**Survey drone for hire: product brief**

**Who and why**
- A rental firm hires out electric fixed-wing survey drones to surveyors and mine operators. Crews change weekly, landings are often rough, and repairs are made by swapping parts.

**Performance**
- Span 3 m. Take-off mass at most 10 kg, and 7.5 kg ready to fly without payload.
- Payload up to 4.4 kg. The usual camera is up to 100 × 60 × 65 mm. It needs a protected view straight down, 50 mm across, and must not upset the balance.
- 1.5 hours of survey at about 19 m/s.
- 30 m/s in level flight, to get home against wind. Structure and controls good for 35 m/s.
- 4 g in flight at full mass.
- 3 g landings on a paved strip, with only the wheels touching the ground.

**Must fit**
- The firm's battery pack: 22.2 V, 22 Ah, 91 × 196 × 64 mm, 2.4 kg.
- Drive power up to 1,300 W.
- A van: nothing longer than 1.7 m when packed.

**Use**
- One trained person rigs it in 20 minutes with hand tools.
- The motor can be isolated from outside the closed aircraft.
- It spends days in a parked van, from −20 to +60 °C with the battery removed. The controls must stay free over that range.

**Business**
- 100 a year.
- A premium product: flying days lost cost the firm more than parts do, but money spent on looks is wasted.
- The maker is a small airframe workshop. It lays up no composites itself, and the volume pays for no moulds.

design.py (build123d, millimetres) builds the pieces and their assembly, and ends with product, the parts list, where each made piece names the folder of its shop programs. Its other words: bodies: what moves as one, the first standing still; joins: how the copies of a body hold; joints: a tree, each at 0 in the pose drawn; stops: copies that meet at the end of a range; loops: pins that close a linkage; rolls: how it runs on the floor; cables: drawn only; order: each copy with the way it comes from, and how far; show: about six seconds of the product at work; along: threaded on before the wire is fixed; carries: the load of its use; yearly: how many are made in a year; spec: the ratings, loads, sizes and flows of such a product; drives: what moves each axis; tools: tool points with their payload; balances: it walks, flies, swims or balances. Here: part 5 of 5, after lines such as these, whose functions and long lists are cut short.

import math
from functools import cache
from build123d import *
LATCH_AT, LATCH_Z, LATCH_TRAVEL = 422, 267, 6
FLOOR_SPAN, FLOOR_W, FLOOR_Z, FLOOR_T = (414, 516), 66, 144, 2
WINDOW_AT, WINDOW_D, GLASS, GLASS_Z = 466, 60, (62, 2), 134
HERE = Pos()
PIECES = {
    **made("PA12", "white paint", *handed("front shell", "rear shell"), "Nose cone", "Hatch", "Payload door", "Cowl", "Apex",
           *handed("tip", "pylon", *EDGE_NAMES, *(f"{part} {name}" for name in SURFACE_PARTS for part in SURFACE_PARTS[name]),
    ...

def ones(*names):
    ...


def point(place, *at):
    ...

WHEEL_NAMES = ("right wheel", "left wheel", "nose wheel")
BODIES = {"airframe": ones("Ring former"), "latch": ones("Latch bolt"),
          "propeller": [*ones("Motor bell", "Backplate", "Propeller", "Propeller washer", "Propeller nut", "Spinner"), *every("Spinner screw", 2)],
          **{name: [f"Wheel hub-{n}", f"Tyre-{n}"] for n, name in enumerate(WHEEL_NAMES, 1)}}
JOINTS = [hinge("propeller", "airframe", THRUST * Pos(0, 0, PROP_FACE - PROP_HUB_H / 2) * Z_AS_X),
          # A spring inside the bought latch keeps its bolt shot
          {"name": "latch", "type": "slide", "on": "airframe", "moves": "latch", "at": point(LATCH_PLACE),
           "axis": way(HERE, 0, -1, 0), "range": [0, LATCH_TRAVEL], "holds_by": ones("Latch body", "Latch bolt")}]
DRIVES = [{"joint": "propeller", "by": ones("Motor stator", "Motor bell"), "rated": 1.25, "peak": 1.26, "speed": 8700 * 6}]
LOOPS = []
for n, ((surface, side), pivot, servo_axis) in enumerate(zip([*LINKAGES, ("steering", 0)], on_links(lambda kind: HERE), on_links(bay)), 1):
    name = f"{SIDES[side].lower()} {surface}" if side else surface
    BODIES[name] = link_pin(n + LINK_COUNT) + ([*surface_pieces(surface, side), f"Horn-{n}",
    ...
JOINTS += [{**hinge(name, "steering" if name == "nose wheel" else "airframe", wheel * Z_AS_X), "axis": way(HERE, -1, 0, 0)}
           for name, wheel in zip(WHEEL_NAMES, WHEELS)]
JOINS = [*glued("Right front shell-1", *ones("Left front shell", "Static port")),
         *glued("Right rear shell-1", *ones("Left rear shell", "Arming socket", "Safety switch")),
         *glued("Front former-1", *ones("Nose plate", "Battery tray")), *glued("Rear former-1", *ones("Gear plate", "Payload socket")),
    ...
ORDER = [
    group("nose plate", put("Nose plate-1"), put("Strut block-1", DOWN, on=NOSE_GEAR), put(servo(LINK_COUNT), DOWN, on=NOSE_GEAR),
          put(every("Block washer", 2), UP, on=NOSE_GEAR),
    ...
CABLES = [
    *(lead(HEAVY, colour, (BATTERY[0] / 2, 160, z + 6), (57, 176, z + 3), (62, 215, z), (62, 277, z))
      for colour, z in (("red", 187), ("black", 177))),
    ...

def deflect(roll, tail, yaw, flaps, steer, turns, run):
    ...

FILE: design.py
product = {
    "name": "Albatross twin-boom survey drone", "yearly": 100, "pieces": PIECES,
    "bodies": BODIES, "joins": JOINS, "joints": JOINTS, "loops": LOOPS, "drives": DRIVES,
    "stops": [{"joint": "latch", "at": end, "between": ones("Latch bolt", "Latch body")} for end in (0, LATCH_TRAVEL)],
    "rolls": {"along": [0, 1, 0], "wheels": [[name, f"Tyre-{n}"] for n, name in enumerate(WHEEL_NAMES, 1)]},
    "balances": True,  # it flies; on the ground it needs its battery to keep the nose wheel down
    # The bay is built for the rated 4.4 kg. That is also all that the take-off mass of 10 kg leaves for payload and battery together,
    # so 2 kg fly with this battery
    "tools": [{"on": "Payload door-1", "at": point(HERE, 0, -WINDOW_AT, FLOOR_Z), "payload_kg": 4.4}],
    "carries": [{"on": ["Payload door-1"], "newtons": 43}],
    # Battery, 22.2 V: XT90 plug, current sensor, arming plug, motor controller (80 A), three phases to the motor (58 A, where the autopilot caps the draw);
    # all in 10 AWG wire. The controller brakes the propeller and reads its back-EMF. This circuit has no fuse but the pack's protection.
    # Pulling the arming plug cuts the motor; the safety switch on the autopilot's input inhibits it and the servos.
    # The sensor gives the autopilot's first power port the pack's current and voltage, and 5 V of its own; the thermistor goes to an
    # analogue input. The autopilot counts the charge, and turns home long before the protection opens.
    # Tap at the sensor, 22.2 V, 18 AWG, fused there at 15 A. On the distribution board each of these rails has a fuse of its own:
    #   servos, 6 V, 5 A a side: wing plug (flap, aileron, and the ruddervator through the boom); each servo has its own encoder,
    #     takes a pulse from the autopilot, and unplugs in its bay
    #   steering servo, 6 V, 5 A
    #   avionics, 5 V, 5 A: the autopilot's second power port, and from its ports the satellite receiver, airspeed sensor, rangefinder,
    #     telemetry radio and control receiver
    #   video, 22.2 V, 1 A: transmitter, and through it the camera
    #   payload, 22.2 V, 3 A: socket in the bay, with the autopilot's shutter pulse
    # Each of the three radios has a coaxial lead to its aerial.
    # The two white 3 mm lines are air hoses, from the pitot and the static port to the airspeed sensor.
    # Leads are tied to the frames and plug into their units; those on the deck have slack to draw it out. None of that is drawn
    "cables": CABLES,
    "order": ORDER,
    "show": [
        {"move": deflect(20, 0, 25, 0, 30, 0, 0), "seconds": 1},
        {"move": deflect(-20, 0, -25, 0, -30, 0, 0), "seconds": 1.2},
        {"move": deflect(0, 20, 0, 35, 0, 1, 0), "seconds": 1.2},
        {"move": deflect(0, 0, 0, 15, 0, 4, 120), "seconds": 1.2},
        {"move": deflect(0, -20, 0, 15, 0, 12, 700), "seconds": 1.6, "steady": True}],
    "spec": {"grams": 7500, "size": [3000, 1630, None], "volts": 22.2, "watts": 1300}}
